**Hand-over after the customer visit: digital mini servo for radio-control models**

The customer makes small precision parts for the model trade. It wants its own servo for builders of aircraft, boats and cars: a small actuator that turns an output arm to the angle set by the receiver's pulse. Planned volume is 20,000 a year, at a works cost of about 7 euros.

**Performance at 6 V**
- 3.2 kg cm (0.31 N m) for moments, and 0.8 kg cm held steadily.
- 60° in 0.16 s without load.
- At least 80° to each side of centre for pulses of 1 to 2 ms.
- No more than 1.5° of free play at the arm.
- A jammed linkage may stall it for a few seconds; nothing may strip.
- It must also run from a 4.8 V receiver supply.

**What it fits**
- A tray opening of 36 × 17 mm, with four screws 40.4 × 7.8 mm apart in the usual rubber grommets for 4.5 mm holes.
- At most 22 mm below the mounting face and 18 mm above it, arm included.
- Rods with ends for 2 mm holes, at 10, 15 and 20 mm from the axis, leaving on any of the four sides. The builder must be able to set neutral within 3° by refitting the arm.
- The usual 25-tooth, 4.9 mm mini spline, so that other arms fit.
- A three-pole receiver plug with 2.54 mm pitch.

**Mass:** no more than 28 g with arm and lead.

**Surroundings:** damp air, dust and engine vibration. The radio box keeps spray and standing water off.

**The customer's limits:** it can't finish holes under 3 mm once a part is hardened. Assembly is by hand, with one person building each servo at a bench.

---

## What the rating asks of the axis

3.2 kg cm is 0.314 N m, or 31 N on a rod at 10 mm and 16 N at 20 mm. 60° in 0.16 s is 375°/s, or 62.5 rpm.

I take a brushed iron-core motor, 12 × 10 × 11.8 mm, with 2.1 mN m at stall and 17,000 rpm free. Through 252 : 1, at an assumed efficiency of 0.7, it gives 2.1 × 252 × 0.7 = 370 mN m. I design for a stall of 0.36 N m, 15 % above the rating. Free speed is 17,000 / 252 = 67 rpm, which leaves about 7 % for drag and run-up.

| Choice | Taken | Weighed against it | Why that loses |
|---|---|---|---|
| Motor | 2.1 mN m | 1.5 mN m with more reduction | needs 0.314 / (0.0015 × 0.7) = 299 : 1, so 0.18 s for 60° at the same free speed |
| Reduction | four spur stages | three stages of 6.3 : 1 | a 12-tooth pinion needs a 76-tooth wheel, 15 mm across even at module 0.2; the room is 12.8 mm wide |
| Gears after the motor | hardened steel | acetal | tooth stress at stall reaches 255 MPa |
| Lower shaft support | bronze bush | second ball bearing | the bush is loaded to 5.8 N/mm², and sintered bronze takes about 10 when turning, so the cost aim decides |

## Fitting 252 : 1 into the tray opening

The opening allows a case of 33 × 15 mm, 15.2 mm at its widest with draft. The motor stands upright at one end and the output at the other, with a deck between gears and motor. A motor lying down would need a right-angle stage.

The stages are 11 : 52, 12 : 48, 12 : 48 and 12 : 40. The first three have module 0.2. The last has module 0.3, because its teeth carry 0.36 N m / 6.1 mm = 59 N. Its wheel is 12.48 mm across and clears each wall by about 0.17 mm.

With a form factor of about 0.35, the last pinion sees 59 / (2.7 × 0.3 × 0.35) = 210 MPa. The stage before carries 25 N on 1.4 mm: 255 MPa, the highest in the train. The motor pinion sees under 30 MPa, so brass will do there.

## A pin where the motor already stands

Gears 1 and 3 share a pin, so stages two and three share a centre distance of 6 mm. Gear 2's axis then falls 0.3 mm from the motor's axis, and its pin can't be rooted in the deck.

Moving it sideways fails. To clear the 3.3 mm pinion room with 0.8 mm of plastic, it must move 1.65 + 0.8 + 0.6 = 3.05 mm. Wheel 2 has 1.5 mm to its wall and the motor about 0.5 mm.

So the deck carries a small bridge over the motor pinion, and the pin is pressed into its top. Gear 2 is dished to sit over the bridge. The bridge is open toward gear 1, whose wheel reaches under it to the motor pinion.

## Holding the shaft against the rod

A 5 × 8 × 2.5 mm ball bearing in the top case and a 4 × 6 × 3 mm bush in the deck stand 10.5 mm apart. The horn arms lie 8 mm above the bearing's middle. At stall, a rod at 10 mm pulls 36 N: 63 N on the bearing and 27 N on the bush. The tooth force, 64 N with its radial share, adds up to 35 N and 28 N. The worst sums are about 99 N and 56 N, and the bush's pressure is 56 / (4 × 2.4) = 5.8 N/mm².

A shim chosen in steps of 0.02 mm leaves the shaft 0.03 mm of end play.

## Feedback and end stops

A potentiometer hangs under the deck on the output axis, so it reads the horn's shaft and not the play of the gears. Four ribs in the shaft's key hole bite into its flats. Its rotor floats 0.1 mm each way, more than the shaft's end play, so it takes no thrust.

The controller uses 90° to each side. A lug on the output wheel meets two stops in the top case at 95°, inside the sensor's 220°. At stall the lug presses with 0.36 N m / 4.65 mm = 77 N on 1.75 mm², or 44 N/mm².

## Pieces that keep the gear centres

The axes must stay in place in damp air. Nylon swells as it takes up water; glass-filled PBT hardly does. The case has three layers, so that gears go in from above, and motor, sensor and board from below.

| Piece | Material | Process | What that asks of it |
|---|---|---|---|
| Top case, middle case, bottom cover | PBT-GF30 | injection moulding | in the top and middle cases, 1 mm side walls, 0.5° draft on the sides and core pins ground to suit first shots |
| Horn | acetal | injection moulding | splined core pin |
| Output gear, gears 1 to 3 | steel 42CrMo4 | metal injection moulding, hardened | wheel and pinion, or wheel and shaft, in one |
| Motor pinion | brass C360 | turned from drawn pinion rod | one tooth form along its length |
| Grommet | TPE | injection moulding | a slide for the lead's slot |
| Label | PET | die cut | flat |
| Control board | FR4 | etched and reflowed | parts on both sides |

At 20,000 a year the moulds pay, and wheel and pinion come out as one piece without a joint. The customer can't finish small bores after hardening, so gears 1 to 3 are broached to 1.21 mm first and gauged afterwards. They run on ground 1.2 mm pins, bought like the motor, sensor, bearings, shims and screws.

The horn has four arms. 90° is 6.25 spline teeth, so moving the rod to another arm shifts neutral by a quarter tooth, 3.6°. The horn screw's step tightens on the shaft's end, so its head can't crush the horn.

## Board and lead

The board, 25.8 × 11 mm, lies above the cover, and the motor's tabs are soldered straight into it. Three 30 mm wires run to the sensor, long enough for the board to lie beside the case during soldering. The three-core lead leaves at the output end, through a grommet that the cover squeezes by 0.4 mm.

## Building and opening it by hand

1. Press bush and end pin into the middle case. Fit the motor, with its pinion, from below.
2. Slide gear 1 under the bridge and press the middle pin through it.
3. Add gear 2, the output gear, gear 3 and the shims, with grease.
4. Lower the top case with its bearing; two dowels set it. The bearing passes over the spline.
5. Fit sensor, board, grommet and cover from below, then four 20 mm screws into the top case.
6. Fit label and horn.

For service, the horn screw and the four case screws open both ends.

## Check against the brief

| Target | Verdict |
|---|---|
| 3.2 kg cm at 6 V | 0.36 N m calculated; efficiency to be tested |
| 0.8 kg cm steady | about 1 kg cm estimated; motor heating to be tested |
| 0.16 s for 60° | to be tested; only 7 % is left for drag and for the rotor's run-up, which must be worked out from its inertia |
| 80° each side | travel met: the stops stand at 95° and the controller uses 90°; its response to 1 and 2 ms pulses is to be tested |
| Free play 1.5° | about 0.8° estimated, to be tested |
| Stall without stripping | not yet shown: steady stall gives 255 MPa, against a yield of about 900 MPa for hardened 42CrMo4, but the rotor's momentum in a sudden jam must be added; heating to be tested |
| 4.8 V supply | to be tested; stall torque falls to about 0.36 × 4.8 / 6 = 0.29 N m |
| Tray opening and screws | met: 33.2 × 15.2 mm, 34 mm long with the grommet, in 36 × 17 mm; holes 40.4 × 7.8 mm apart |
| 22 mm below, 18 mm above | met: 19.3 and 15.7 mm |
| Rod holes, spline, plug | met: 2 mm holes at 10, 15 and 20 mm on four arms; 25 teeth, 4.86 mm across; three poles at 2.54 mm |
| Neutral within 3° | met: 3.6° steps, so within 1.8° |
| 28 g | about 26 g estimated: case 7.5, steel gears 6.2, horn 3.2, bought parts 7.4, board and lead 1.5; to be weighed with the lead, as only 2 g is left |
| Damp, dust, vibration | to be tested; the case isn't sealed |
| 7 euros | not costed, so quotes must be gathered before release; served by the iron-core motor, the single ball bearing and one-piece moulded gears |

Weak spots still open:
- The case seats need ±0.01 mm in size and 0.02 mm in place, closer than usual moulding; the moulder must confirm that they can be held.
- The ball bearing's static rating must be confirmed for 99 N.
- There is no clutch, so a knock on the horn goes straight into the teeth. Its peak load must be calculated, and the last two stages widened or a clutch added if the teeth can't take it.

design.py (build123d, millimetres) builds the pieces and their assembly, and ends with product, the parts list, where each made piece names the folder of its shop programs. Its other words: bodies: what moves as one, the first standing still; joins: how the copies of a body hold; joints: a tree, each at 0 in the pose drawn; couples: gears, screws, belts and cables; cables: drawn only; order: each copy with the way it comes from, and how far; show: about six seconds of the product at work; stands: false if it is held, hung or bolted down; mounted: what a wall, door or bench holds; part_of: the larger machine; yearly: how many are made in a year; spec: the ratings, loads, sizes and flows of such a product; drives: what moves each axis; tools: tool points with their payload; tolerances: datums, sizes and fits that matter, by piece. Part 1 of 2:

FILE: design.py
from collections import namedtuple
from math import acos, cos, pi, radians, sin, tan

from build123d import *


# Heights count from the seam between middle case and top case, the origin of both.

# ---- case, outside
CASE_L, CASE_W, CORNER_R = 33, 15, 1
DRAFT = 0.5
TOP_H, MIDDLE_H, COVER_H = 11.5, 14, 1.5
HEAD_PROUD = 0.5  # the servo stands on its four screw heads
SEAM_Z = HEAD_PROUD + COVER_H + MIDDLE_H
SHOULDER_H, SHOULDER_ANGLE = 1.1, 32
BEVEL_L, BEVEL_H = 2.3, 2.3  # at the label end
COVER_TAPER = 12
EAR_Z, EAR_T, EAR_SPAN, EAR_R, EAR_ROOT = 3.3, 1.8, 45.4, 0.8, 0.7
MOUNT_X, MOUNT_Y, MOUNT_D, MOUNT_SLOT = 20.2, 3.9, 4.5, 2.9  # holes for standard servo grommets
OUTPUT_X = -7.8
BOSS_D, BOSS_H = 13, 0.5
BUMP_D, BUMP_H = 8.6, 0.3
LABEL_X, LABEL_L, LABEL_W, LABEL_R, LABEL_T = 9.6, 6.6, 11.2, 0.6, 0.2
FRAME_W, FRAME_H = 0.5, 0.4
EDGE_R, SLOPE_R = 0.2, 0.4  # blends on ears, bosses and frame, and round the slope at the label end

# ---- case, inside
WALL, RIB, LEAD_IN = 1, 0.8, 0.3
SLIP, SPIGOT_SLIP = 0.05, 0.1  # a side: the cover's lips, and the deck in the top case
DOWEL_X, DOWEL_Y, DOWEL_D, DOWEL_H = 15, 3.2, 1.2, 1.6  # two dowels set the top case on the deck, without play
DOWEL_POST_R, DOWEL_SLOT = 1.4, 0.2  # the hole at the label end is longer by this, along the case
CEILING_Z = TOP_H - WALL
DECK_TOP, DECK_UNDER, LEDGE_W, LEDGE_H = 0.7, -0.5, 0.7, 0.6
SCREW_X, SCREW_Y, POST_R = 14.8, 5.8, 1.7  # corner posts
COVER_FLOOR, LIP_H, HEAD_POCKET_D = 0.8, 1.2, 2.9
LUG_X, LUG_Y, LUG_W = 1.4, 4, 2  # the two end stops
HOOD_D, HOOD_FOOT_D, HOOD_FOOT_H, HOOD_BACK = 5, 6.2, 1.3, 0.3  # bridge over the motor pinion
HOOD_ROOM_D, HOOD_BOSS_D, HOOD_ROOF_Z, HOOD_TOP = 3.3, 2.8, 2.4, 4.8
PIN_BOSS_D, THRUST_D = 3, 2.6

# ---- screws of case, sensor and motor, all 1.4 with one head
SCREW_D, SCREW_HEAD_D, SCREW_HEAD_H = 1.4, 2.5, 0.8
SCREW_CLEAR, SCREW_PILOT, SCREW_SPARE = 1.6, 1.2, 0.7
CASE_SCREW_L, SENSOR_SCREW_L, MOTOR_SCREW_L = 20, 3.5, 2.5
FORMING_PITCH, METRIC_PITCH = 0.45, 0.3
MOTOR_SCREW_Z, SPOT_D = DECK_TOP - 0.2, 2.7  # sunk, so that 1.5 of thread enters the motor
HEAD_SEAT_Z = SCREW_HEAD_H - SEAM_Z

# ---- gear train, 252 : 1
# Addendum and dedendum are in modules; backlash is what each tooth is thinned by.
# Contact ratios are 1.57, 1.59, 1.59 and 1.37, and stay over 1.05 with the centres 0.1 open.
# The four meshes have 0.06, 0.04, 0.04 and 0.03 of backlash; with the play of bores and journals, that is 0.8 degrees at the horn.
Gear = namedtuple("Gear", "teeth module shift addendum dedendum backlash angle", defaults=(20,))
MOTOR_PINION, WHEEL_1 = Gear(11, 0.2, 0.45, 1, 1.5, 0.01), Gear(52, 0.2, -0.45, 1.15, 1.4, 0.05)
PINION_1, WHEEL_2 = Gear(12, 0.2, 0.45, 1, 1.5, 0.01), Gear(48, 0.2, -0.45, 1.15, 1.4, 0.03)
PINION_2, WHEEL_3 = PINION_1, WHEEL_2
PINION_3, OUTPUT_WHEEL = Gear(12, 0.3, 0.5, 1, 1.3, 0.01), Gear(40, 0.3, -0.2, 1, 1.3, 0.01)
ROOT_ROUND = 0.2  # depth of the round in each tooth gap, in modules
MIDDLE_X = OUTPUT_X + 7.9
END_X = MIDDLE_X + 6
MOTOR_X = MIDDLE_X + 6.3
PIN_D, GEAR_BORE, MIDDLE_PIN_L, END_PIN_L = 1.2, 1.21, 12, 7  # the bores are broached, and run in grease
MIDDLE_PIN_Z, END_PIN_Z = -1.5, 3.1
PIN_SEAT_D, PIN_SOCKET_D = PIN_D - 0.015, PIN_D - 0.01  # the pins are pressed into the deck, and a push fit in the top case
BEARING_PRESS, BUSH_PRESS = 0.03, 0.01  # interferences, each between two shoulders; the bush is sold over size besides (r6 or s7)
POINT = 0.3  # height of a drill's point, in diameters
END_PLAY, SHIM_BORE, SHIM_D, SHIM_T = 0.1, 1.3, 2.5, 0.2  # a shim, chosen from 0.1 to 0.4, sets the end play on each pin
EDGE, BORE_LEAD = 0.15, 0.1  # chamfers on the motor's pilot and on the gears' bores
WHEEL_1_Z, WHEEL_1_T = 0.95, 1
WHEEL_2_Z, WHEEL_2_T = 2.2, 1
HAT_D, HAT_HOLLOW_D, HAT_WEB, HAT_EDGE = 7, 5.5, 1.3, 0.3  # wheel 2 is dished to sit over the bridge
HAT_DEPTH = HOOD_TOP - WHEEL_2_Z
OUTPUT_Z, OUTPUT_T = 3.7, 2.7
WHEEL_3_Z, WHEEL_3_T, PINION_3_L = 6.65, 1.4, 3
STACK_Z = WHEEL_3_Z - PINION_3_L - SHIM_T  # top of gear 1; gear 3 runs on a bronze shim above it
TRAIN_TOP = WHEEL_3_Z + WHEEL_3_T
PIN_BOSS_Z = TRAIN_TOP + SHIM_T + END_PLAY
PINION_2_PROUD = 0.4  # pinion 2 stands above wheel 3, so that its shim clears that wheel's teeth
PINION_2_TOP, END_BOSS_Z = TRAIN_TOP + PINION_2_PROUD, PIN_BOSS_Z + PINION_2_PROUD
MOTOR_PINION_Z, MOTOR_PINION_T = 0.4, 1.7

# ---- output shaft
BEARING_BORE, BEARING_D, BEARING_W, BEARING_Z = 5, 8, 2.5, 8.5
BEARING_SHOULDER_D, BEARING_RELIEF_D, BEARING_RELIEF_H, SHAFT_HOLE_D = 5.5, 7, 0.2, 5.6
BUSH_BORE, BUSH_D, BUSH_L = 4, 6, 3  # bush and bearing, 10.5 apart, take the horn's tilt between them
JOURNAL_D, COLLAR_D, SEAT_D = 3.98, 4.5, 4.99  # ground to run in the bush and to slide into the bearing
DISH_D, DISH_DEPTH = 9.2, 1.4  # the wheel is cored out from below
SHAFT_FOOT, SHAFT_TOP = DECK_TOP - BUSH_L + 0.2, 15.3
# A shim under the bearing, chosen from 0.1 to 0.4 in steps of 0.02, leaves the shaft less end play than the sensor's rotor floats:
# a pull on the horn goes into the bearing, and a push into the bush.
SHAFT_PLAY, OUTPUT_SHIM_BORE, OUTPUT_SHIM_D = 0.03, 5.05, 5.7  # the shim passes beside wheel 3's teeth
SPLINE, SPLINE_L = Gear(25, 0.18, 0, 1, 1.25, 0, 30), 3.2  # 25-tooth mini servo spline, 4.9 mm
HORN_THREAD, HORN_PITCH, HORN_THREAD_DEPTH = 2, 0.4, 4.5  # M2 for the horn screw
HORN_DRILL, HORN_DRILL_DEPTH, HORN_SINK_D = HORN_THREAD - HORN_PITCH, 6, 2.2
KEY_W, KEY_L, KEY_DEPTH, KEY_LEAD = 1.6, 2.3, 2.6, 0.5  # takes the flats of the sensor's shaft
KEY_RIB_D, KEY_RIB_PITCH, KEY_BITE = 0.5, 1, 0.02  # four ribs bite into those flats, so that the feedback has no play
STOP_ANGLE, STOP_R, STOP_TOP = 95, 5.4, 8  # the lug on the wheel meets the end stops flat, this far to each side

# ---- horn
HORN_ANGLE = 42  # the arms against the case, at neutral
HORN_TOP, HORN_T, HORN_EDGE = 19, 2.5, 0.4
ARM_L, ARM_TIP_R, ARM_TAPER, ARM_FILLET = 25, 5.4, 2, 1.5
LINK_RADII, LINK_D = (10, 15, 20), 2
RECESS_D, RECESS_DEPTH, RECESS_R, HORN_HOLE_D = 7.3, 1.5, 0.3, 3.6
HORN_HUB_D, SOCKET_DEPTH, SOCKET_TIP_D = 8.4, 3, 4.35
SOCKET = SPLINE._replace(shift=-0.03, addendum=1.2)  # snug on the flanks and clear of the tips: about 20 N pushes it on
# The horn screw lies sunk in the horn's hole. Its step, as long as the web is thick, is tightened on the shaft's end (0.1 N m),
# so that the head keeps the web and can't crush it.
HORN_WEB, HORN_SCREW_CLEAR = 0.8, 2.7
HORN_SCREW_L, HORN_STEP_D, HORN_HEAD_D, HORN_HEAD_H = 3.5, 2.6, 3.5, 0.6
HORN_Z = SHAFT_TOP - SOCKET_DEPTH

# ---- motor, 12 x 10 flat can
MOTOR_D, MOTOR_FLATS, MOTOR_L, MOTOR_CAN = 12, 10, 11.8, 0.4
MOTOR_PILOT_D, MOTOR_PILOT_H, MOTOR_SHAFT_D, MOTOR_HOLES_Y = 4, 0.6, 1, 4.5
MOTOR_SEAT_D, MOTOR_BEARING_D = MOTOR_PILOT_D + 0.01, MOTOR_SHAFT_D + 0.01
KNURL_D = MOTOR_SHAFT_D + 0.01  # the knurl's crests are 1.08 across and bite into the drilled pinion; drawn plain at its mean size
TAB_Y, TAB_W, TAB_T, TAB_L = 3.8, 1, 0.2, 1.5

# ---- potentiometer
SENSOR_Z, SENSOR_D, SENSOR_H, SENSOR_PLATE = -3.5, 9.5, 4, 0.5
SENSOR_PILOT_D, SENSOR_PILOT_H, SENSOR_SHAFT_D, SENSOR_FLATS = 4.4, 0.9, 2.2, 1.5
SENSOR_SEAT_D = SENSOR_PILOT_D + 0.1  # it centres itself on the output gear before its screws are driven
SENSOR_EAR_X, SENSOR_EAR_Y = 5.2, 3.9
SENSOR_LUG_X, SENSOR_LUG_PITCH, SENSOR_LUG_L = -4, 1.5, 1.2
SENSOR_ROOM_H, SENSOR_FLOAT = 1.6, 0.1  # its rotor floats this far each way on the wiper's springs
SENSOR_BACK_HOLE = 1.5  # a pin through it presses the rotor into the output gear, to the middle of its float

# ---- board, lead and plug
BOARD_L, BOARD_W, BOARD_T, BOARD_R = 25.8, 11, 0.8, 0.5
BOARD_Z, BOARD_PLAY, BOARD_REST_X, BOARD_GRIP = 0.7 - MIDDLE_H, 0.2, 11.4, 0.45
BOARD_TOP = BOARD_Z + BOARD_T
BOARD_MOTOR_HOLE, TAB_HOLE, LEAD_HOLE, WIRE_HOLE = 4.4, 1.2, 0.7, 0.5
LEAD_PAD_X, LEAD_PAD_PITCH = -11.75, 1.5
CORE_D, CORE_PITCH = 0.9, 0.95
WIRE_D, WIRE_PITCH, WIRE_BEND, WIRE_FOLD_X, WIRE_PAD_Y = 0.5, 0.6, 1.5, -0.6, 4
LEAD_Z = BOARD_TOP + CORE_D / 2 + 0.05
NOTCH_W, NOTCH_H, GROMMET_FLANGE, GROMMET_LIP = 4.8, 3.4, 0.8, 0.6
GROMMET_SQUEEZE = 0.4  # the cover presses it shut by this, and so it grips the lead
PLUG_L, PLUG_W, PLUG_H, PLUG_PITCH = 14, 7.9, 2.6, 2.54  # JR servo plug, 2.54 mm pitch
PLUG_AT, PLUG_ANGLE, LEAD_SAG = (-4, 20, 0), 205, 2.2  # the lead is 180 long

LEAN = tan(radians(DRAFT))
SEAM_IN = EAR_Z * LEAN  # the case is widest at the ears and at the cover
FOOT_IN = SEAM_IN - MIDDLE_H * LEAN
CORNERS = [(i * SCREW_X, j * SCREW_Y) for i in (1, -1) for j in (1, -1)]
DOWELS = [(i * DOWEL_X, DOWEL_Y) for i in (-1, 1)]
MOTOR_HOLES = [(MOTOR_X, j * MOTOR_HOLES_Y) for j in (1, -1)]
SENSOR_HOLES = [(OUTPUT_X + SENSOR_EAR_X, j * SENSOR_EAR_Y) for j in (1, -1)]
BOARD_RESTS = [(i * BOARD_REST_X, j) for i in (1, -1) for j in (1, -1)]
UP = (Align.CENTER, Align.CENTER, Align.MIN)
DOWN = (Align.CENTER, Align.CENTER, Align.MAX)


def level(z):
    return Plane.XY.offset(z)


def tip_d(gear):
    return gear.module * (gear.teeth + 2 * gear.addendum + 2 * gear.shift)


def root_d(gear):
    return gear.module * (gear.teeth - 2 * gear.dedendum + 2 * gear.shift)


def outline(z, inset=0):
    """The case's plan at height z."""
    with BuildSketch(level(z)) as plan:
        RectangleRounded(CASE_L - 2 * inset, CASE_W - 2 * inset, CORNER_R - inset)
    return plan.sketch


def room(z, inset, post_r=POST_R, dowels=DOWELS):
    """The plan inside the walls at height z, with a screw post in each corner; two of these run on to the dowels."""
    with BuildSketch(level(z)) as plan:
        Rectangle(CASE_L - 2 * inset, CASE_W - 2 * inset)
        for x, y in CORNERS:
            with Locations((x + POST_R * x / SCREW_X, y + POST_R * y / SCREW_Y)):
                RectangleRounded(2 * (POST_R + post_r), 2 * (POST_R + post_r), post_r - 0.6, mode=Mode.SUBTRACT)
        for x, y in dowels:
            SlotCenterPoint((x, SCREW_Y), (x, y), 2 * (DOWEL_POST_R + post_r - POST_R), mode=Mode.SUBTRACT)
    return plan.sketch


def discs(z, d, *places):
    with BuildSketch(level(z)) as plan:
        with Locations(*places):
            Circle(d / 2)
    return plan.sketch


def bars(z, length, width, *places):
    with BuildSketch(level(z)) as plan:
        with Locations(*places):
            Rectangle(length, width)
    return plan.sketch


def section(*corners):
    """Half section of a round piece, from (diameter, height) corners."""
    with BuildSketch(Plane.XZ) as half:
        Polygon(*[(d / 2, z) for d, z in corners], align=None)
    return half.sketch


def gap_on_x(gear):
    """The turn that sets a tooth gap on the line of centres."""
    return 180 / gear.teeth


def toothed(gear, z, inner_d=0, turn=0):
    """Involute outline with a tooth on +x; the flanks are arcs through three points of the involute. Roots are round, or flat at inner_d."""
    base = gear.module * gear.teeth / 2 * cos(radians(gear.angle))
    tip, root = tip_d(gear) / 2, inner_d / 2 or root_d(gear) / 2 + ROOT_ROUND * gear.module
    thick = gear.module * (pi / 2 + 2 * gear.shift * tan(radians(gear.angle))) - gear.backlash
    involute = lambda a: tan(a) - a
    half = lambda r: thick / (gear.module * gear.teeth) + involute(radians(gear.angle)) - involute(acos(min(base / r, 1)))
    start, pitch = max(root, base + 0.01), 2 * pi / gear.teeth
    at = lambda r, side, by=0: (r * cos(by + side * half(max(r, start))), r * sin(by + side * half(max(r, start))))
    with BuildLine(mode=Mode.PRIVATE) as tooth:
        for side in (-1, 1):
            ThreePointArc(at(start, side), at(0.55 * start + 0.45 * tip, side), at(tip, side))
            if start > root:
                Line(at(root, side), at(start, side))
        ThreePointArc(at(tip, -1), at(tip, 0), at(tip, 1))
        if inner_d:
            Line(at(root, 1), at(root, -1, pitch))
        else:
            ThreePointArc(at(root, 1), at(root_d(gear) / 2, 0, pitch / 2), at(root, -1, pitch))
    with BuildSketch(level(z)) as plan:
        make_face([edge.rotate(Axis.Z, turn + 360 * k / gear.teeth) for k in range(gear.teeth) for edge in tooth.edges()])
    return plan.sketch


def bevel(inset):
    """What the slope at the label end takes off the top case, seen from the side."""
    x, z = CASE_L / 2, TOP_H - inset * (BEVEL_L**2 + BEVEL_H**2) ** 0.5 / BEVEL_L
    with BuildSketch(Plane.XZ) as side:
        Polygon((x - 2 * BEVEL_L, z + BEVEL_H), (x + BEVEL_L, z - 2 * BEVEL_H), (x + BEVEL_L, z + BEVEL_H), align=None)
    return side.sketch


def flat_can(z, grow=0, x=0):
    """The motor's outline, its flats toward the ends of the case."""
    with BuildSketch(level(z)) as plan:
        with Locations((x, 0)):
            Circle(MOTOR_D / 2 + grow)
            Rectangle(MOTOR_FLATS + 2 * grow, 2 * MOTOR_D, mode=Mode.INTERSECT)
    return plan.sketch


def lead_slot(x):
    """The grommet's passage for the three cores."""
    with BuildSketch(Plane.YZ.offset(x)) as slot:
        with Locations((0, LEAD_Z + MIDDLE_H)):
            SlotCenterToCenter(2 * CORE_PITCH, CORE_D)
    return slot.sketch


def sunk(hole_d, z, way, x=0, y=0, size=LEAD_IN):
    """The cone of a lead-in at a hole's mouth; way is the direction into the hole."""
    return Solid.make_cone(hole_d / 2 + size, hole_d / 2, size, Plane((x, y, z), z_dir=(0, 0, way)))


# ---------------------------------------------------------------- case and horn


def make_top_case():
    pins = (MIDDLE_X, PIN_BOSS_Z, MIDDLE_PIN_Z + MIDDLE_PIN_L), (END_X, END_BOSS_Z, END_PIN_Z + END_PIN_L)
    with BuildPart() as inside:
        extrude(room(0, SEAM_IN + WALL), CEILING_Z, taper=DRAFT)
        extrude(bevel(WALL), CASE_W, both=True, mode=Mode.SUBTRACT)
    with BuildPart() as ears:
        # each with two keyhole slots
        with BuildSketch(level(EAR_Z)):
            RectangleRounded(EAR_SPAN, CASE_W, EAR_R)
        extrude(amount=EAR_T, taper=DRAFT)
        with BuildSketch(level(EAR_Z)):
            with GridLocations(2 * MOUNT_X, 2 * MOUNT_Y, 2, 2):
                Circle(MOUNT_D / 2)
            with GridLocations(EAR_SPAN, 2 * MOUNT_Y, 2, 2):
                Rectangle(MOUNT_D, MOUNT_SLOT)
        extrude(amount=EAR_T, mode=Mode.SUBTRACT)
        fillet(ears.edges().group_by(Axis.Z)[-1], EDGE_R)
    with BuildPart() as case:
        # shell: skirt, walls, shoulders and the slope at the label end
        extrude(outline(EAR_Z), -EAR_Z, taper=DRAFT)
        extrude(outline(EAR_Z), TOP_H - SHOULDER_H - EAR_Z, taper=DRAFT)
        extrude(case.faces().sort_by(Axis.Z)[-1], SHOULDER_H, taper=SHOULDER_ANGLE)
        extrude(bevel(0), CASE_W, both=True, mode=Mode.SUBTRACT)
        fillet(case.faces().sort_by_distance((CASE_L / 2, 0, TOP_H))[0].edges(), SLOPE_R)
        # ears, with a wedge along their roots
        add(ears.part)
        with BuildSketch(level(EAR_Z + EAR_T)):
            RectangleRounded(CASE_L + 2 * EAR_ROOT, CASE_W - 2 * EDGE_R - 0.1, EAR_ROOT + 0.5)
        extrude(amount=EAR_ROOT + 0.4, taper=45)
        # shaft boss, bump over the middle pin, and the label's frame
        with BuildSketch(level(TOP_H), mode=Mode.PRIVATE) as frame:
            with Locations((LABEL_X, 0)):
                RectangleRounded(LABEL_L + 2 * FRAME_W + 0.2, LABEL_W + 2 * FRAME_W + 0.2, LABEL_R + FRAME_W)
        for plan, height in ((discs(TOP_H, BUMP_D, (MIDDLE_X, 0)), BUMP_H), (frame.sketch, FRAME_H), (discs(TOP_H, BOSS_D, (OUTPUT_X, 0)), BOSS_H)):
            extrude(plan, height, taper=10)
            fillet(case.edges().group_by(Axis.Z)[-1], EDGE_R)
        with BuildSketch(level(TOP_H + FRAME_H - LABEL_T)):
            with Locations((LABEL_X, 0)):
                RectangleRounded(LABEL_L + 0.2, LABEL_W + 0.2, LABEL_R + 0.1)
        extrude(amount=LABEL_T, mode=Mode.SUBTRACT)
        # gear room with bearing seat, pin bosses, their rib and the two end stops
        add(inside.part, mode=Mode.SUBTRACT)
        extrude(discs(BEARING_Z, BEARING_D + 2 * WALL, (OUTPUT_X, 0)), CEILING_Z - BEARING_Z, taper=-DRAFT)
        for x, boss_z, pin_top in pins:
            extrude(discs(boss_z, PIN_BOSS_D, (x, 0)), CEILING_Z - boss_z, taper=-DRAFT)
        extrude(bars(CEILING_Z, END_X - OUTPUT_X, RIB, ((END_X + OUTPUT_X) / 2, 0)), -1.5)
        lug_l = CASE_W / 2 - WALL / 2 - LUG_Y
        lugs = [(OUTPUT_X + LUG_X + LUG_W / 2, j * (LUG_Y + lug_l / 2)) for j in (1, -1)]
        extrude(bars(WHEEL_3_Z, LUG_W, lug_l, *lugs), CEILING_Z - WHEEL_3_Z, taper=-DRAFT)
        seat_d, floor = BEARING_D - BEARING_PRESS, BEARING_Z + BEARING_W
        with Locations((OUTPUT_X, 0, BEARING_Z)):
            Cylinder(seat_d / 2, BEARING_W, align=UP, mode=Mode.SUBTRACT)
            Cylinder(BEARING_RELIEF_D / 2, BEARING_W + BEARING_RELIEF_H, align=UP, mode=Mode.SUBTRACT)
        extrude(discs(floor, SHAFT_HOLE_D, (OUTPUT_X, 0)), 2 * WALL, mode=Mode.SUBTRACT)
        add(sunk(seat_d, BEARING_Z, 1, OUTPUT_X, size=0.1), mode=Mode.SUBTRACT)
        for x, boss_z, pin_top in pins:
            extrude(discs(boss_z, PIN_SOCKET_D, (x, 0)), pin_top + 0.3 - boss_z, mode=Mode.SUBTRACT)
            add(sunk(PIN_SOCKET_D, boss_z, 1, x, size=0.2), mode=Mode.SUBTRACT)
        # a hole for the dowel at the output end, and a slot for the other
        with BuildSketch():
            with Locations(DOWELS[0]):
                Circle(DOWEL_D / 2)
            with Locations(DOWELS[1]):
                SlotCenterToCenter(DOWEL_SLOT, DOWEL_D)
        extrude(amount=DOWEL_H + 0.5, mode=Mode.SUBTRACT)
        # pilot holes of the case screws
        extrude(discs(0, SCREW_PILOT, *CORNERS), HEAD_SEAT_Z + CASE_SCREW_L + SCREW_SPARE, mode=Mode.SUBTRACT)
        add([sunk(SCREW_PILOT, 0, 1, x, y, 0.2) for x, y in CORNERS], mode=Mode.SUBTRACT)
    return case.part


def make_middle_case():
    ledge_z = DECK_UNDER - LEDGE_H
    with BuildPart() as hood:
        # the bridge that carries the end pin, open toward wheel 1
        extrude(discs(DECK_TOP, HOOD_FOOT_D, (END_X, 0)), HOOD_FOOT_H, taper=DRAFT)
        extrude(discs(DECK_TOP, HOOD_D, (END_X, 0)), HOOD_TOP - LEAD_IN - DECK_TOP, taper=DRAFT)
        split(bisect_by=Plane((END_X - HOOD_BACK, 0, DECK_TOP), z_dir=(1, 0, -LEAN)))
        extrude(discs(HOOD_ROOF_Z, HOOD_BOSS_D, (END_X, 0)), HOOD_TOP - HOOD_ROOF_Z, taper=DRAFT)
    with BuildPart() as case:
        # walls, the deck that enters the top case as a spigot, and the two dowels
        extrude(outline(-MIDDLE_H, FOOT_IN), MIDDLE_H, taper=DRAFT)
        chamfer(case.edges().group_by(Axis.Z)[-1], 0.1)
        extrude(room(0, SEAM_IN + WALL + SPIGOT_SLIP, POST_R + SPIGOT_SLIP), DECK_TOP - LEAD_IN)
        extrude(case.faces().sort_by(Axis.Z)[-1], LEAD_IN, taper=30)
        extrude(discs(0, DOWEL_D, *DOWELS), DOWEL_H)
        chamfer(case.edges().group_by(Axis.Z)[-1], LEAD_IN)
        extrude(room(-MIDDLE_H, FOOT_IN + WALL, POST_R - 0.1, dowels=()), MIDDLE_H + ledge_z, taper=DRAFT, mode=Mode.SUBTRACT)
        extrude(room(ledge_z, WALL + LEDGE_W, POST_R + LEDGE_W), LEDGE_H, mode=Mode.SUBTRACT)
        extrude(discs(0, SCREW_CLEAR, *CORNERS), -MIDDLE_H, taper=-DRAFT, mode=Mode.SUBTRACT)
        # under the deck: output boss, sensor bosses, pin boss and motor ribs
        extrude(discs(DECK_UNDER, BUSH_D + 2 * WALL, (OUTPUT_X, 0)), SENSOR_Z - DECK_UNDER, taper=DRAFT)
        extrude(discs(DECK_UNDER, PIN_BOSS_D, *SENSOR_HOLES), SENSOR_Z - DECK_UNDER, taper=DRAFT)
        extrude(discs(DECK_UNDER, PIN_BOSS_D, (MIDDLE_X, 0)), -2, taper=DRAFT)
        flat, end = MOTOR_FLATS / 2 + 0.1, CASE_L / 2 - WALL / 2
        extrude(bars(DECK_UNDER, WALL, CASE_W - WALL, (MOTOR_X - flat - WALL / 2, 0)), -2.8)
        extrude(bars(DECK_UNDER, end - MOTOR_X - flat, WALL, ((end + MOTOR_X + flat) / 2, 0)), -2.8)
        extrude(flat_can(DECK_UNDER, 0.1, MOTOR_X), -3, mode=Mode.SUBTRACT)
        # ribs that keep the board down
        rib_l = (CASE_W - WALL - BOARD_W) / 2 + BOARD_GRIP
        ribs = [(x, j * (CASE_W - WALL - rib_l) / 2) for x, j in BOARD_RESTS]
        extrude(bars(BOARD_TOP + BOARD_PLAY, RIB, rib_l, *ribs), DECK_UNDER - BOARD_TOP - BOARD_PLAY, taper=-DRAFT)
        # on the deck: bridge and the seat of gear 1
        add(hood.part)
        extrude(discs(DECK_TOP, THRUST_D, (MIDDLE_X, 0)), WHEEL_1_Z - DECK_TOP)
        # motor: pilot, pinion room, the window under the bridge, and screw holes
        extrude(discs(DECK_UNDER, MOTOR_SEAT_D, (MOTOR_X, 0)), MOTOR_PILOT_H + 0.1, mode=Mode.SUBTRACT)
        extrude(discs(DECK_UNDER, HOOD_ROOM_D, (MOTOR_X, 0)), HOOD_ROOF_Z - DECK_UNDER, mode=Mode.SUBTRACT)
        with BuildSketch(level(DECK_UNDER)):
            with Locations((MOTOR_X, 0)):
                Circle(MOTOR_SEAT_D / 2)
            split(bisect_by=Plane.YZ.offset(END_X - HOOD_BACK), keep=Keep.BOTTOM)
        extrude(amount=DECK_TOP - DECK_UNDER, mode=Mode.SUBTRACT)
        extrude(discs(DECK_UNDER, SCREW_CLEAR, *MOTOR_HOLES), DECK_TOP - DECK_UNDER, mode=Mode.SUBTRACT)
        extrude(discs(MOTOR_SCREW_Z, SPOT_D, *MOTOR_HOLES), DECK_TOP - MOTOR_SCREW_Z, mode=Mode.SUBTRACT)
        # seats of the pins, the bush and the sensor
        for x, foot, mouth in ((MIDDLE_X, MIDDLE_PIN_Z, WHEEL_1_Z), (END_X, END_PIN_Z, HOOD_TOP)):
            extrude(discs(foot, PIN_SEAT_D, (x, 0)), mouth - foot, mode=Mode.SUBTRACT)
            add(sunk(PIN_SEAT_D, mouth, -1, x, size=0.15), mode=Mode.SUBTRACT)
        extrude(discs(DECK_TOP, BUSH_D - BUSH_PRESS, (OUTPUT_X, 0)), -BUSH_L, mode=Mode.SUBTRACT)
        add(sunk(BUSH_D - BUSH_PRESS, DECK_TOP, -1, OUTPUT_X), mode=Mode.SUBTRACT)
        extrude(discs(SENSOR_Z, SENSOR_SEAT_D, (OUTPUT_X, 0)), 2, mode=Mode.SUBTRACT)
        add(sunk(SENSOR_SEAT_D, SENSOR_Z, 1, OUTPUT_X), mode=Mode.SUBTRACT)
        extrude(discs(SENSOR_Z, SCREW_PILOT, *SENSOR_HOLES), SENSOR_SCREW_L - SENSOR_PLATE + 0.5, mode=Mode.SUBTRACT)
        # notch for the lead's grommet
        extrude(bars(-MIDDLE_H, 3 * WALL, NOTCH_W, (-CASE_L / 2, 0)), NOTCH_H, mode=Mode.SUBTRACT)
    return case.part


def make_bottom_cover():
    """Its origin lies in its seam."""
    lip_out = CASE_W / 2 - FOOT_IN - WALL - SLIP
    lip_l = 2 * (SCREW_X - POST_R + 0.1 - SLIP)
    with BuildPart() as cover:
        extrude(outline(0, FOOT_IN), -COVER_H, taper=COVER_TAPER)
        # two lips between the corner posts, the well between them, and rests for the board
        extrude(bars(0, lip_l, RIB, *[(0, j * (lip_out - RIB / 2)) for j in (1, -1)]), LIP_H, taper=5)
        with BuildSketch():
            RectangleRounded(lip_l + 2 * WALL, 2 * (SCREW_Y - POST_R), WALL)
            Rectangle(lip_l, 2 * (lip_out - RIB))
        extrude(amount=COVER_FLOOR - COVER_H, mode=Mode.SUBTRACT)
        rest_w = lip_out - RIB / 2 - BOARD_W / 2 + BOARD_GRIP
        rests = [(x, j * (BOARD_W / 2 - BOARD_GRIP + rest_w / 2)) for x, j in BOARD_RESTS]
        extrude(bars(COVER_FLOOR - COVER_H, 2 * RIB, rest_w, *rests), BOARD_Z + MIDDLE_H + COVER_H - COVER_FLOOR)
        # screw holes, and head pockets that open at the corners
        extrude(discs(0, SCREW_CLEAR, *CORNERS), -COVER_H, mode=Mode.SUBTRACT)
        with BuildSketch(level(HEAD_SEAT_Z + MIDDLE_H)):
            with GridLocations(2 * SCREW_X + HEAD_POCKET_D, 2 * SCREW_Y + HEAD_POCKET_D, 2, 2):
                RectangleRounded(2 * HEAD_POCKET_D, 2 * HEAD_POCKET_D, HEAD_POCKET_D / 2)
        extrude(amount=-COVER_H, mode=Mode.SUBTRACT)
    return cover.part


def make_horn():
    """Its origin lies at the mouth of its socket."""
    top = HORN_TOP - HORN_Z
    with BuildPart() as horn:
        with BuildSketch(mode=Mode.PRIVATE) as arm:
            with BuildLine():
                tip = CenterArc((ARM_L - ARM_TIP_R, 0), ARM_TIP_R, ARM_TAPER - 90, 180 - 2 * ARM_TAPER)
                root = (tip @ 1).Y + (tip @ 1).X * tan(radians(ARM_TAPER))
                Polyline(tip @ 1, (0, root), (0, -root), tip @ 0)
            make_face()
        with BuildSketch(level(top - HORN_T), mode=Mode.PRIVATE) as cross:
            with PolarLocations(0, 4):
                add(arm.sketch)
            fillet(cross.vertices().sort_by_distance((0, 0, 0))[:4], ARM_FILLET)
        extrude(cross.sketch, HORN_T, taper=1)
        fillet(horn.edges().group_by(Axis.Z)[-1], HORN_EDGE)
        extrude(discs(top - HORN_T, HORN_HUB_D, (0, 0)), HORN_T - top, taper=1)
        with BuildSketch(level(top)):
            for r in LINK_RADII:
                with PolarLocations(r, 4):
                    Circle(LINK_D / 2)
        extrude(amount=-HORN_T, mode=Mode.SUBTRACT)
        extrude(discs(top, RECESS_D, (0, 0)), -RECESS_DEPTH, taper=3, mode=Mode.SUBTRACT)
        fillet(horn.edges(Select.LAST).filter_by(GeomType.CIRCLE), RECESS_R)
        extrude(discs(SOCKET_DEPTH + HORN_WEB, HORN_HOLE_D, (0, 0)), top, mode=Mode.SUBTRACT)
        extrude(discs(0, HORN_SCREW_CLEAR, (0, 0)), top, mode=Mode.SUBTRACT)
        # the socket grips the flanks of the spline
        extrude(toothed(SOCKET, 0, SOCKET_TIP_D, -HORN_ANGLE), SOCKET_DEPTH, mode=Mode.SUBTRACT)
        add(sunk(SOCKET_TIP_D - 0.2, 0, 1, size=0.5), mode=Mode.SUBTRACT)
    return horn.part


def make_label():
    with BuildPart() as label:
        with BuildSketch():
            RectangleRounded(LABEL_L, LABEL_W, LABEL_R)
        extrude(amount=LABEL_T)
    return label.part


def make_grommet():
    """Its origin lies on the cover, in the outer face of the end wall."""
    with BuildPart() as grommet:
        extrude(bars(0, WALL, NOTCH_W, (WALL / 2, 0)), NOTCH_H + GROMMET_SQUEEZE)
        flanges = (-GROMMET_FLANGE / 2, 0), (WALL + GROMMET_FLANGE / 2, 0)
        extrude(bars(0, GROMMET_FLANGE, NOTCH_W + 2 * GROMMET_LIP, *flanges), NOTCH_H + GROMMET_SQUEEZE + GROMMET_LIP)
        fillet(grommet.edges().filter_by(Axis.X).group_by(Axis.Z)[-1], GROMMET_LIP)
        extrude(lead_slot(0), 2 * WALL, both=True, mode=Mode.SUBTRACT)
    return grommet.part


# ---------------------------------------------------------------- gears


def gear_bore(foot, top, bore):
    """Half section of a running bore, with a lead-in at each end."""
    mouth = bore + 2 * BORE_LEAD
    return section((0, foot), (mouth, foot), (bore, foot + BORE_LEAD), (bore, top - BORE_LEAD), (mouth, top), (0, top))


def cluster(wheel, wheel_t, pinion, height, bore):
    """Wheel and pinion in one piece, standing on the wheel's flat face."""
    with BuildPart() as gear:
        extrude(toothed(wheel, 0), wheel_t)
        extrude(toothed(pinion, wheel_t, turn=gap_on_x(pinion)), height - wheel_t)
        revolve(gear_bore(0, height, bore), Axis.Z, mode=Mode.SUBTRACT)
    return gear.part


def make_motor_pinion():
    with BuildPart() as pinion:
        extrude(toothed(MOTOR_PINION, 0), MOTOR_PINION_T)
        Hole(MOTOR_SHAFT_D / 2)
        add(sunk(MOTOR_SHAFT_D, 0, 1, size=BORE_LEAD), mode=Mode.SUBTRACT)
    return pinion.part


def make_first_gear(bore=GEAR_BORE):
    return cluster(WHEEL_1, WHEEL_1_T, PINION_1, STACK_Z - WHEEL_1_Z, bore)


def make_second_gear(bore=GEAR_BORE):
    dome, height = HAT_DEPTH + HAT_WEB, PINION_2_TOP - WHEEL_2_Z
    with BuildPart() as gear:
        extrude(toothed(WHEEL_2, 0), WHEEL_2_T)
        crown = HAT_D - 2 * LEAN * (dome - WHEEL_2_T)
        revolve(section((0, WHEEL_2_T), (HAT_D, WHEEL_2_T), (crown, dome - HAT_EDGE), (crown - 2 * HAT_EDGE, dome), (0, dome)), Axis.Z)
        extrude(discs(0, HAT_HOLLOW_D, (0, 0)), HAT_DEPTH, taper=DRAFT, mode=Mode.SUBTRACT)
        extrude(toothed(PINION_2, dome, turn=gap_on_x(PINION_2)), height - dome)
        revolve(gear_bore(HAT_DEPTH, height, bore), Axis.Z, mode=Mode.SUBTRACT)
    return gear.part


def make_third_gear(bore=GEAR_BORE):
    return cluster(WHEEL_3, WHEEL_3_T, PINION_3, WHEEL_3_T + PINION_3_L, bore)


SHOULDER_Z, SPLINE_Z, WHEEL_TOP = BEARING_Z - SHAFT_PLAY - SHIM_T, SHAFT_TOP - SPLINE_L, OUTPUT_Z + OUTPUT_T


def output_blank(stock=0):
    """Gear, stop lug, journals, spline and key hole in one, as moulded; stock is what the two journals are left over size."""
    spline_d, foot, seat = tip_d(SPLINE), JOURNAL_D + stock, SEAT_D + stock
    lower = (0, SHAFT_FOOT), (foot - 2 * LEAD_IN, SHAFT_FOOT), (foot, SHAFT_FOOT + LEAD_IN), (foot + stock / 2, DECK_TOP), (COLLAR_D, DECK_TOP), (COLLAR_D + 0.1, WHEEL_TOP)
    upper = (BEARING_SHOULDER_D, WHEEL_TOP), (BEARING_SHOULDER_D, SHOULDER_Z), (seat + stock / 2, SHOULDER_Z), (seat, SPLINE_Z - LEAD_IN), (spline_d + 0.04, SPLINE_Z), (0, SPLINE_Z)
    with BuildPart() as gear:
        extrude(toothed(OUTPUT_WHEEL, OUTPUT_Z), OUTPUT_T)
        extrude(discs(OUTPUT_Z, DISH_D, (0, 0)), DISH_DEPTH, mode=Mode.SUBTRACT)
        with BuildSketch(level(WHEEL_TOP)):
            past = radians(STOP_ANGLE - 90)
            flank = [(-r, (LUG_X - r * sin(past)) / cos(past)) for r in (COLLAR_D / 2, STOP_R)]
            Polygon(*flank, *[(x, -y) for x, y in reversed(flank)], align=None)
        extrude(amount=STOP_TOP - WHEEL_TOP, taper=DRAFT)
        revolve(section(*lower, *upper), Axis.Z)
        extrude(toothed(SPLINE, SPLINE_Z, SOCKET_TIP_D - 0.15), SPLINE_L)
        revolve(section((spline_d - 2 * LEAD_IN, SHAFT_TOP), (spline_d + 2 * LEAD_IN, SHAFT_TOP), (spline_d + 2 * LEAD_IN, SHAFT_TOP - 2 * LEAD_IN)), Axis.Z, mode=Mode.SUBTRACT)
        with BuildSketch(level(SHAFT_FOOT)):
            RectangleRounded(KEY_L, KEY_W, 0.3)
            with GridLocations(KEY_RIB_PITCH, SENSOR_FLATS - 2 * KEY_BITE + KEY_RIB_D, 2, 2):
                Circle(KEY_RIB_D / 2, mode=Mode.SUBTRACT)
        extrude(amount=KEY_DEPTH, mode=Mode.SUBTRACT)
        with BuildSketch(level(SHAFT_FOOT)):
            RectangleRounded(KEY_L + 0.3, KEY_W + 0.3, 0.5)
        extrude(amount=KEY_LEAD, taper=30, mode=Mode.SUBTRACT)
    return gear.part


def make_output_gear():
    """Its origin lies on its axis at the height of the seam."""
    thread_end, drill_end = SHAFT_TOP - HORN_THREAD_DEPTH, SHAFT_TOP - HORN_DRILL_DEPTH
    with BuildPart() as gear:
        add(output_blank())
        revolve(section((0, SHAFT_TOP), (HORN_THREAD, SHAFT_TOP), (HORN_THREAD, thread_end), (HORN_DRILL, thread_end), (HORN_DRILL, drill_end), (0, drill_end - POINT * HORN_DRILL)), Axis.Z, mode=Mode.SUBTRACT)
        add(sunk(HORN_THREAD, SHAFT_TOP, -1, size=(HORN_SINK_D - HORN_THREAD) / 2), mode=Mode.SUBTRACT)
    return gear.part


# ---------------------------------------------------------------- board and bought parts

LEAD_PADS = [(LEAD_PAD_X, k * LEAD_PAD_PITCH) for k in (-1, 0, 1)]
WIRE_PADS = [(OUTPUT_X + k * SENSOR_LUG_PITCH, WIRE_PAD_Y) for k in (-1, 0, 1)]
TAB_PADS = [(MOTOR_X, j * TAB_Y) for j in (1, -1)]


def make_control_board():
    with BuildPart() as board:
        with BuildSketch():
            RectangleRounded(BOARD_L, BOARD_W, BOARD_R)
            for d, places in ((BOARD_MOTOR_HOLE, [(MOTOR_X, 0)]), (TAB_HOLE, TAB_PADS), (LEAD_HOLE, LEAD_PADS), (WIRE_HOLE, WIRE_PADS)):
                with Locations(*places):
                    Circle(d / 2, mode=Mode.SUBTRACT)
        extrude(amount=BOARD_T)
    return board.part


def make_motor_stator():
    """Can, magnets and brush cap; the origin lies in the mounting face."""
    with BuildPart() as stator:
        extrude(flat_can(0), -MOTOR_L)
        fillet(stator.edges().group_by(Axis.Z)[-1], MOTOR_CAN)
        Cylinder(MOTOR_PILOT_D / 2, MOTOR_PILOT_H, align=UP)
        chamfer(stator.edges().group_by(Axis.Z)[-1], EDGE)
        with Locations((0, 0, -MOTOR_L)):
            Cylinder(MOTOR_PILOT_D / 2, 1, align=DOWN)
            with GridLocations(0, 2 * TAB_Y, 1, 2):
                Box(TAB_W, TAB_T, TAB_L, align=DOWN)
        extrude(discs(-1.5, MOTOR_FLATS - 4 * MOTOR_CAN, (0, 0)), 3 - MOTOR_L, mode=Mode.SUBTRACT)
        extrude(discs(MOTOR_PILOT_H, MOTOR_BEARING_D, (0, 0)), -MOTOR_L - 1.2, mode=Mode.SUBTRACT)
        extrude(discs(0, SCREW_D, (0, MOTOR_HOLES_Y), (0, -MOTOR_HOLES_Y)), -2, mode=Mode.SUBTRACT)
    return stator.part


def make_motor_rotor():
    """Shaft with its knurled end, three-pole armature and commutator."""
    shaft_top, armature_d = MOTOR_PINION_Z + MOTOR_PINION_T - DECK_UNDER, MOTOR_FLATS - 4 * MOTOR_CAN - 0.4
    with BuildPart() as rotor:
        extrude(discs(shaft_top, MOTOR_SHAFT_D, (0, 0)), -shaft_top - MOTOR_L - 0.4)
        extrude(discs(shaft_top, KNURL_D, (0, 0)), -MOTOR_PINION_T)
        chamfer(rotor.edges().group_by(Axis.Z)[-1], 0.1)
        with BuildSketch(level(-2.2)):
            Circle(armature_d / 2)
            with PolarLocations(armature_d / 2, 3):
                Rectangle(4, 0.9, mode=Mode.SUBTRACT)
        extrude(amount=-5.8)
        extrude(discs(-1.55, 2.4, (0, 0)), 3.1 - MOTOR_L)
    return rotor.part


def make_potentiometer_body():
    """The potentiometer's housing; the origin lies in its mounting face."""
    with BuildPart() as body:
        with BuildSketch():
            Circle(SENSOR_D / 2)
            for j in (1, -1):
                SlotCenterPoint((SENSOR_EAR_X / 2, j * SENSOR_EAR_Y / 2), (SENSOR_EAR_X, j * SENSOR_EAR_Y), PIN_BOSS_D)
                with Locations((SENSOR_EAR_X, j * SENSOR_EAR_Y)):
                    Circle(SCREW_CLEAR / 2, mode=Mode.SUBTRACT)
        extrude(amount=-SENSOR_PLATE)
        Cylinder(SENSOR_D / 2, SENSOR_H, align=DOWN)
        Cylinder(SENSOR_PILOT_D / 2, SENSOR_PILOT_H, align=UP)
        extrude(bars(-SENSOR_H, 0.3, 0.8, *[(SENSOR_LUG_X, k * SENSOR_LUG_PITCH) for k in (-1, 0, 1)]), -SENSOR_LUG_L)
        extrude(discs(-WALL, SENSOR_D - 2 * WALL, (0, 0)), -SENSOR_ROOM_H, mode=Mode.SUBTRACT)
        extrude(discs(-WALL, SENSOR_BACK_HOLE, (0, 0)), -SENSOR_H, mode=Mode.SUBTRACT)
        extrude(discs(-WALL, SENSOR_SHAFT_D + 0.06, (0, 0)), 2 * WALL, mode=Mode.SUBTRACT)
    return body.part


def make_potentiometer_shaft():
    """Wiper disc and shaft with two flats."""
    foot = SHAFT_FOOT - SENSOR_Z
    with BuildPart() as shaft:
        extrude(discs(-WALL - SENSOR_FLOAT, SENSOR_D - 3 * WALL, (0, 0)), 2 * SENSOR_FLOAT - SENSOR_ROOM_H)
        extrude(discs(-WALL - SENSOR_FLOAT, SENSOR_SHAFT_D, (0, 0)), foot + KEY_DEPTH + WALL - 0.3)
        chamfer(shaft.edges().group_by(Axis.Z)[-1], LEAD_IN)
        flats = [(0, j * (SENSOR_FLATS + 1) / 2) for j in (1, -1)]
        extrude(bars(foot - 0.3, SENSOR_SHAFT_D, 1, *flats), 2 * KEY_DEPTH, mode=Mode.SUBTRACT)
    return shaft.part


def ring(inner, outer, width, edge):
    with BuildPart() as part:
        Cylinder(outer / 2, width, align=UP)
        Hole(inner / 2)
        chamfer(part.edges().filter_by(GeomType.CIRCLE), edge)
    return part.part


def make_bearing_inner_ring():
    return ring(BEARING_BORE, BEARING_BORE + 1.2, BEARING_W, 0.1)


def make_bearing_outer_ring():
    return ring(BEARING_BORE + 1.26, BEARING_D, BEARING_W, 0.1)


def make_output_bush():
    return ring(BUSH_BORE, BUSH_D, BUSH_L, 0.1)


def dowel(d, length):
    with BuildPart() as pin:
        Cylinder(d / 2, length, align=UP)
        chamfer(pin.edges().filter_by(GeomType.CIRCLE), 0.1)
    return pin.part


def make_middle_pin():
    return dowel(PIN_D, MIDDLE_PIN_L)


def make_end_pin():
    return dowel(PIN_D, END_PIN_L)


def washer(bore, d):
    with BuildPart() as shim:
        Cylinder(d / 2, SHIM_T, align=UP)
        Hole(bore / 2)
    return shim.part


def make_shim():
    return washer(SHIM_BORE, SHIM_D)


def make_output_shim():
    return washer(OUTPUT_SHIM_BORE, OUTPUT_SHIM_D)


def pan_screw(length, d=SCREW_D, head_d=SCREW_HEAD_D, head_h=SCREW_HEAD_H, step_d=0, step_l=0):
    with BuildPart() as screw:
        Cylinder(head_d / 2, head_h, align=UP)
        fillet(screw.edges().group_by(Axis.Z)[-1], head_h / 2)
        Cylinder(d / 2, step_l + length, align=DOWN)
        chamfer(screw.edges().group_by(Axis.Z)[0], 0.2)
        if step_l:
            Cylinder(step_d / 2, step_l, align=DOWN)
        for size in ((d, d / 4), (d / 4, d)):
            extrude(bars(head_h, *size, (0, 0)), -d / 2.5, taper=8, mode=Mode.SUBTRACT)
    return screw.part


def make_case_screw():
    return pan_screw(CASE_SCREW_L)


def make_sensor_screw():
    return pan_screw(SENSOR_SCREW_L)


def make_motor_screw():
    return pan_screw(MOTOR_SCREW_L)


def make_horn_screw():
    return pan_screw(HORN_SCREW_L, HORN_THREAD, HORN_HEAD_D, HORN_HEAD_H, HORN_STEP_D, HORN_WEB)


def make_plug():
    """It lies on z = 0, its wire end at the origin and its mouth toward +x."""
    with BuildPart() as plug:
        Box(PLUG_L, PLUG_W, PLUG_H, align=(Align.MIN, Align.CENTER, Align.MIN))
        chamfer(plug.edges().filter_by(Axis.X).group_by(Axis.Z)[0], 0.6)
        for y in (-PLUG_PITCH, 0, PLUG_PITCH):
            with Locations((0, y, PLUG_H / 2)):
                Box(4, 1.7, 1.7, mode=Mode.SUBTRACT)
            with Locations((PLUG_L, y, PLUG_H / 2)):
                Box(12, 1, 1, mode=Mode.SUBTRACT)
            with Locations((PLUG_L / 2, y, PLUG_H)):
                Box(4, 1.5, 0.8, mode=Mode.SUBTRACT)
    return plug.part


def place(x, y, z, turn=0, flip=False):
    """A place by its height above the seam."""
    return Location((x, y, SEAM_Z + z), (180 * flip, 0, turn))

if __name__ == "__main__":
    case_screw, sensor_screw, motor_screw, shim = make_case_screw(), make_sensor_screw(), make_motor_screw(), make_shim()
    assembly = Compound(children=[
        place(0, 0, 0) * make_middle_case(),  # Middle case-1
        place(0, 0, 0) * make_top_case(),  # Top case-1
        place(0, 0, -MIDDLE_H) * make_bottom_cover(),  # Bottom cover-1
        place(LABEL_X, 0, TOP_H + FRAME_H - LABEL_T) * make_label(),  # Label-1
        place(OUTPUT_X, 0, HORN_Z, HORN_ANGLE) * make_horn(),  # Horn-1
        place(OUTPUT_X, 0, 0) * make_output_gear(),  # Output gear-1
        place(OUTPUT_X, 0, SHAFT_TOP + HORN_WEB) * make_horn_screw(),  # Horn screw-1
        place(OUTPUT_X, 0, BEARING_Z) * make_bearing_inner_ring(),  # Bearing inner ring-1
        place(OUTPUT_X, 0, BEARING_Z) * make_bearing_outer_ring(),  # Bearing outer ring-1
        place(OUTPUT_X, 0, DECK_TOP - BUSH_L) * make_output_bush(),  # Output bush-1
        place(MIDDLE_X, 0, MIDDLE_PIN_Z) * make_middle_pin(),  # Middle pin-1
        place(END_X, 0, END_PIN_Z) * make_end_pin(),  # End pin-1
        *[place(x, 0, z) * shim for x, z in ((MIDDLE_X, TRAIN_TOP), (END_X, PINION_2_TOP), (MIDDLE_X, STACK_Z))],  # Shim
        place(OUTPUT_X, 0, SHOULDER_Z) * make_output_shim(),  # Output shim-1
        place(MIDDLE_X, 0, WHEEL_1_Z) * make_first_gear(),  # First gear-1
        place(END_X, 0, WHEEL_2_Z) * make_second_gear(),  # Second gear-1
        place(MIDDLE_X, 0, TRAIN_TOP, flip=True) * make_third_gear(),  # Third gear-1
        place(MOTOR_X, 0, DECK_UNDER) * make_motor_stator(),  # Motor stator-1
        place(MOTOR_X, 0, DECK_UNDER) * make_motor_rotor(),  # Motor rotor-1
        place(MOTOR_X, 0, MOTOR_PINION_Z) * make_motor_pinion(),  # Motor pinion-1
        *[place(x, y, MOTOR_SCREW_Z) * motor_screw for x, y in MOTOR_HOLES],  # Motor screw
        place(OUTPUT_X, 0, SENSOR_Z) * make_potentiometer_body(),  # Potentiometer body-1
        place(OUTPUT_X, 0, SENSOR_Z) * make_potentiometer_shaft(),  # Potentiometer shaft-1
        *[place(x, y, SENSOR_Z - SENSOR_PLATE, flip=True) * sensor_screw for x, y in SENSOR_HOLES],  # Sensor screw
        place(0, 0, BOARD_Z) * make_control_board(),  # Control board-1
        place(FOOT_IN - CASE_L / 2, 0, -MIDDLE_H) * make_grommet(),  # Grommet-1
        *[place(x, y, HEAD_SEAT_Z, flip=True) * case_screw for x, y in CORNERS],  # Case screw
        Location(PLUG_AT, (0, 0, PLUG_ANGLE)) * make_plug(),  # Plug-1
    ])


def point(x, y, z):
    return [x, y, SEAM_Z + z]


def lead_core(k):
    """One core of the lead: from its pad through the grommet, on edge round the back of the case, and into the plug."""
    mouth, high = FOOT_IN - CASE_L / 2 - GROMMET_FLANGE, SEAM_Z + LEAD_Z + k * CORE_PITCH
    y = -k * CORE_PITCH
    along, across = Vector(1, 0, 0).rotate(Axis.Z, PLUG_ANGLE), Vector(0, 1, 0).rotate(Axis.Z, PLUG_ANGLE)
    entry = Vector(PLUG_AT) + Vector(0, 0, PLUG_H / 2) + across * k * PLUG_PITCH
    way = [
        (point(LEAD_PAD_X, -k * LEAD_PAD_PITCH, LEAD_Z), [-1, 0, 0]),
        (point(mouth + WALL + 2 * GROMMET_FLANGE, y, LEAD_Z), [-1, 0, 0]),
        (point(mouth, y, LEAD_Z), [-1, 0, 0]),
        ([mouth - 2.7, y + 1.8, high], [-0.45, 1, 0]),
        ([-26, 17, high - LEAD_SAG], [-0.35, 1, 0]),
        ([-20, 29, high - LEAD_SAG], [1, 0.45, 0]),
        ([-3, 36, high - LEAD_SAG], [1, 0.2, 0]),
        ([3.5, 28.5, high - LEAD_SAG], [0, -1, 0]),
        (list(entry), list(along)),
        (list(entry + along * 2), list(along)),
    ]
    return [["case", at, to] for at, to in way]


def sensor_wire(k):
    """One of three wires, cut 30 long: from its lug along the potentiometer's back, folded, and back to its pad."""
    (x, y), high, lane = WIRE_PADS[k + 1], SENSOR_Z - SENSOR_H - 0.6 * WIRE_D, k * WIRE_PITCH
    low = high - 2 * WIRE_BEND
    dip_y = y - (low - BOARD_TOP)
    way = [
        (point(OUTPUT_X + SENSOR_LUG_X, k * SENSOR_LUG_PITCH, high), [1, 0, 0]),
        (point(WIRE_FOLD_X, lane, high), [1, 0, 0]),
        (point(WIRE_FOLD_X + WIRE_BEND, lane, high - WIRE_BEND), [0, 0, -1]),
        (point(WIRE_FOLD_X, lane, low), [-1, 0, 0]),
        (point(x + dip_y - lane, lane, low), [-1, 0, 0]),
        (point(x, dip_y, low), [0, 1, 0]),
        (point(x, y, BOARD_TOP), [0, 0, -1]),
    ]
    return [["case", at, to] for at, to in way]


def male(pitch, length, d=SCREW_D, neck=0):
    return [{"male": True, "d": d, "pitch": pitch, "from": [0, 0, -neck], "to": [0, 0, -neck - length]}]


def hinge(name, x, z, **more):
    return {"name": name, "type": "hinge", "on": "case", "moves": name, "at": point(x, 0, z), "axis": [0, 0, 1], **more}


def mesh(follows, drive, pinion, wheel, *between):
    return {"follows": follows, "drive": drive, "ratio": -wheel.teeth / pinion.teeth, "between": list(between)}


def put(*copies, way=1, travel=20, **more):
    return {"put": list(copies), "from": [0, 0, way], "travel": travel, **more}


def seats(*rounds):
    """Small seats and dowels, from (x, y, z, diameter), each held to size and place."""
    return [{"at": [round(x, 2), y, z], "d": d, "size": [-SEAT_SIZE, SEAT_SIZE], "position": SEAT_PLACE} for x, y, z, d in rounds]


def case_tolerances(output_z, output_d, *rounds):
    """A case lies on the seam, and its seats count from the output's, which keeps a light press at either limit."""
    output = [OUTPUT_X, 0, output_z]
    return {"datums": [[0, CASE_W / 2 - WALL / 2, 0], output],
            "features": [{"at": output, "d": output_d, "size": [-SEAT_SIZE, SEAT_SIZE]}, *seats(*rounds)]}


MOTOR = "brushed DC motor 12 x 10 x 11.8, three poles, rare-earth magnets, 6 V, 17000 rpm, 2.1 mN m and 0.7 A stalled, knurled shaft end"
SENSOR = "servo potentiometer 9.5 mm, 5k linear, 220 degrees, flatted shaft that floats 0.2"
BEARING = "ball bearing MR85ZZ 5 x 8 x 2.5"
GREASE = "synthetic lithium gear grease with PTFE, NLGI 1"
CASE = {"material": "PBT-GF30", "finish": "#1e1e1c plastic"}  # it takes up no water, so the gears' centres stay
BRASS = {"material": "brass C360", "finish": "brass"}
STEEL = {"material": "alloy steel 42CrMo4", "finish": "steel"}
HARD = {"material": "bearing steel 100Cr6", "finish": "steel"}
SCREW = {"material": "cold-heading steel C10C", "finish": "blackened steel"}
STALL = 0.36  # N m at 6 V; the servo is sold as 3.2 kg cm, 0.314 N m
SEAT_SIZE, SEAT_PLACE = 0.01, 0.04  # the core pins of all seats are ground to suit first shots
BORE_BAND = [-0.005, 0.02]  # bores of the gears, gauged after hardening

product = {
    "name": "ACE RC digital mini RC servo",
    "yearly": 20000,
    "pieces": {
        "Middle case": {"folder": "middle_case", **CASE},
        "Top case": {"folder": "top_case", **CASE},
        "Bottom cover": {"folder": "bottom_cover", **CASE},
        "Label": {"folder": "label", "material": "PET", "finish": "#d81b84 plastic"},
        "Horn": {"folder": "horn", "material": "acetal (POM)", "finish": "#eef2ec plastic"},
        "Grommet": {"folder": "grommet", "material": "TPE", "finish": "black rubber"},
        "Output gear": {"folder": "output_gear", **STEEL},
        "Third gear": {"folder": "third_gear", **STEEL},
        "Second gear": {"folder": "second_gear", **STEEL},
        "First gear": {"folder": "first_gear", **STEEL},
        "Motor pinion": {"folder": "motor_pinion", **BRASS},
        "Control board": {"folder": "control_board", "material": "FR4", "finish": "green plastic"},
        "Motor stator": {"bought": MOTOR, "material": "steel DC01", "finish": "zinc steel", "grams": 2.9,
                         "threads": [{"male": False, "d": SCREW_D, "pitch": METRIC_PITCH, "from": [0, y, 0], "to": [0, y, -2]} for x, y in MOTOR_HOLES]},
        "Motor rotor": {"bought": MOTOR, "material": "electrical steel M400-50A", "finish": "copper", "grams": 1.4},
        "Potentiometer body": {"bought": SENSOR, "material": "PBT-GF30", "finish": "dark green plastic", "grams": 0.5},
        "Potentiometer shaft": {"bought": SENSOR, "material": "acetal (POM)", "finish": "black plastic", "grams": 0.1},
        "Bearing inner ring": {"bought": BEARING, **HARD, "grams": 0.13},
        "Bearing outer ring": {"bought": BEARING, **HARD, "grams": 0.21},
        "Output bush": {"bought": "sintered bronze bush 4 x 6 x 3", "material": "sintered bronze", "finish": "bronze", "grams": 0.3},
        "Middle pin": {"bought": "hardened ground pin 1.2 x 12, h4", **HARD, "grams": 0.11},
        "End pin": {"bought": "hardened ground pin 1.2 x 7, h4", **HARD, "grams": 0.06},
        "Shim": {"bought": "shim washer 1.3 x 2.5 x 0.2", "material": "phosphor bronze", "finish": "bronze", "grams": 0.006},
        "Output shim": {"bought": "shim washer 5 x 5.7 x 0.2, from a set in steps of 0.02", "material": "stainless steel 304", "finish": "steel", "grams": 0.009},
        "Horn screw": {"bought": "step screw M2 x 3.5, step 2.6 x 0.8, small pan head 3.5 x 0.6, cross recess PH0, nylon patch", "material": "bolt steel 23MnB4",
                       "finish": "zinc steel", "grams": 0.14, "threads": male(HORN_PITCH, HORN_SCREW_L, HORN_THREAD, HORN_WEB)},
        "Case screw": {"bought": "thread-forming screw 1.4 x 20, pan head, cross recess PH00", **SCREW, "grams": 0.22, "threads": male(-FORMING_PITCH, CASE_SCREW_L)},
        "Sensor screw": {"bought": "thread-forming screw 1.4 x 3.5, pan head, cross recess PH00", **SCREW, "grams": 0.06, "threads": male(-FORMING_PITCH, SENSOR_SCREW_L)},
        "Motor screw": {"bought": "screw M1.4 x 2.5, pan head, cross recess PH00, nylon patch", **SCREW, "grams": 0.05, "threads": male(METRIC_PITCH, MOTOR_SCREW_L)},
        "Plug": {"bought": "JR servo plug, 3 poles, 2.54 mm pitch, 3 A, crimped on the lead", "material": "PBT-GF30", "finish": "black plastic", "grams": 0.4},
    },
    "bodies": {
        "case": ["Middle case-1"],
        "output": ["Output gear-1", "Horn-1", "Horn screw-1", "Bearing inner ring-1", "Output shim-1", "Potentiometer shaft-1"],
        "gear 3": ["Third gear-1", "Shim-1"],
        "gear 2": ["Second gear-1", "Shim-2"],
        "gear 1": ["First gear-1", "Shim-3"],
        "rotor": ["Motor rotor-1", "Motor pinion-1"],
    },
    # The horn is pushed on by hand: the spline turns it and the screw keeps it.
    "joins": [
        ["Potentiometer shaft-1", "Output gear-1", "press"],  # tight on the four ribs; it rises and falls with the gear, within its float
        ["Middle pin-1", "Middle case-1", "press"],
        ["End pin-1", "Middle case-1", "press"],
        ["Motor pinion-1", "Motor rotor-1", "press"],
        ["Bearing outer ring-1", "Top case-1", "press"],
        ["Output bush-1", "Middle case-1", "press"],
        ["Control board-1", "Motor stator-1", "solder"],
        ["Label-1", "Top case-1", "glue"],
    ],
    "joints": [
        hinge("output", OUTPUT_X, BEARING_Z, range=[-90, 90]),  # the controller's range; the lug stops it 5 degrees further on
        hinge("gear 3", MIDDLE_X, WHEEL_3_Z),
        hinge("gear 2", END_X, HOOD_TOP),
        hinge("gear 1", MIDDLE_X, WHEEL_1_Z),
        hinge("rotor", MOTOR_X, DECK_UNDER),
    ],
    "couples": [
        mesh("gear 3", "output", PINION_3, OUTPUT_WHEEL, "Third gear-1", "Output gear-1"),
        mesh("gear 2", "gear 3", PINION_2, WHEEL_3, "Second gear-1", "Third gear-1"),
        mesh("gear 1", "gear 2", PINION_1, WHEEL_2, "First gear-1", "Second gear-1"),
        mesh("rotor", "gear 1", MOTOR_PINION, WHEEL_1, "Motor pinion-1", "First gear-1"),
    ],
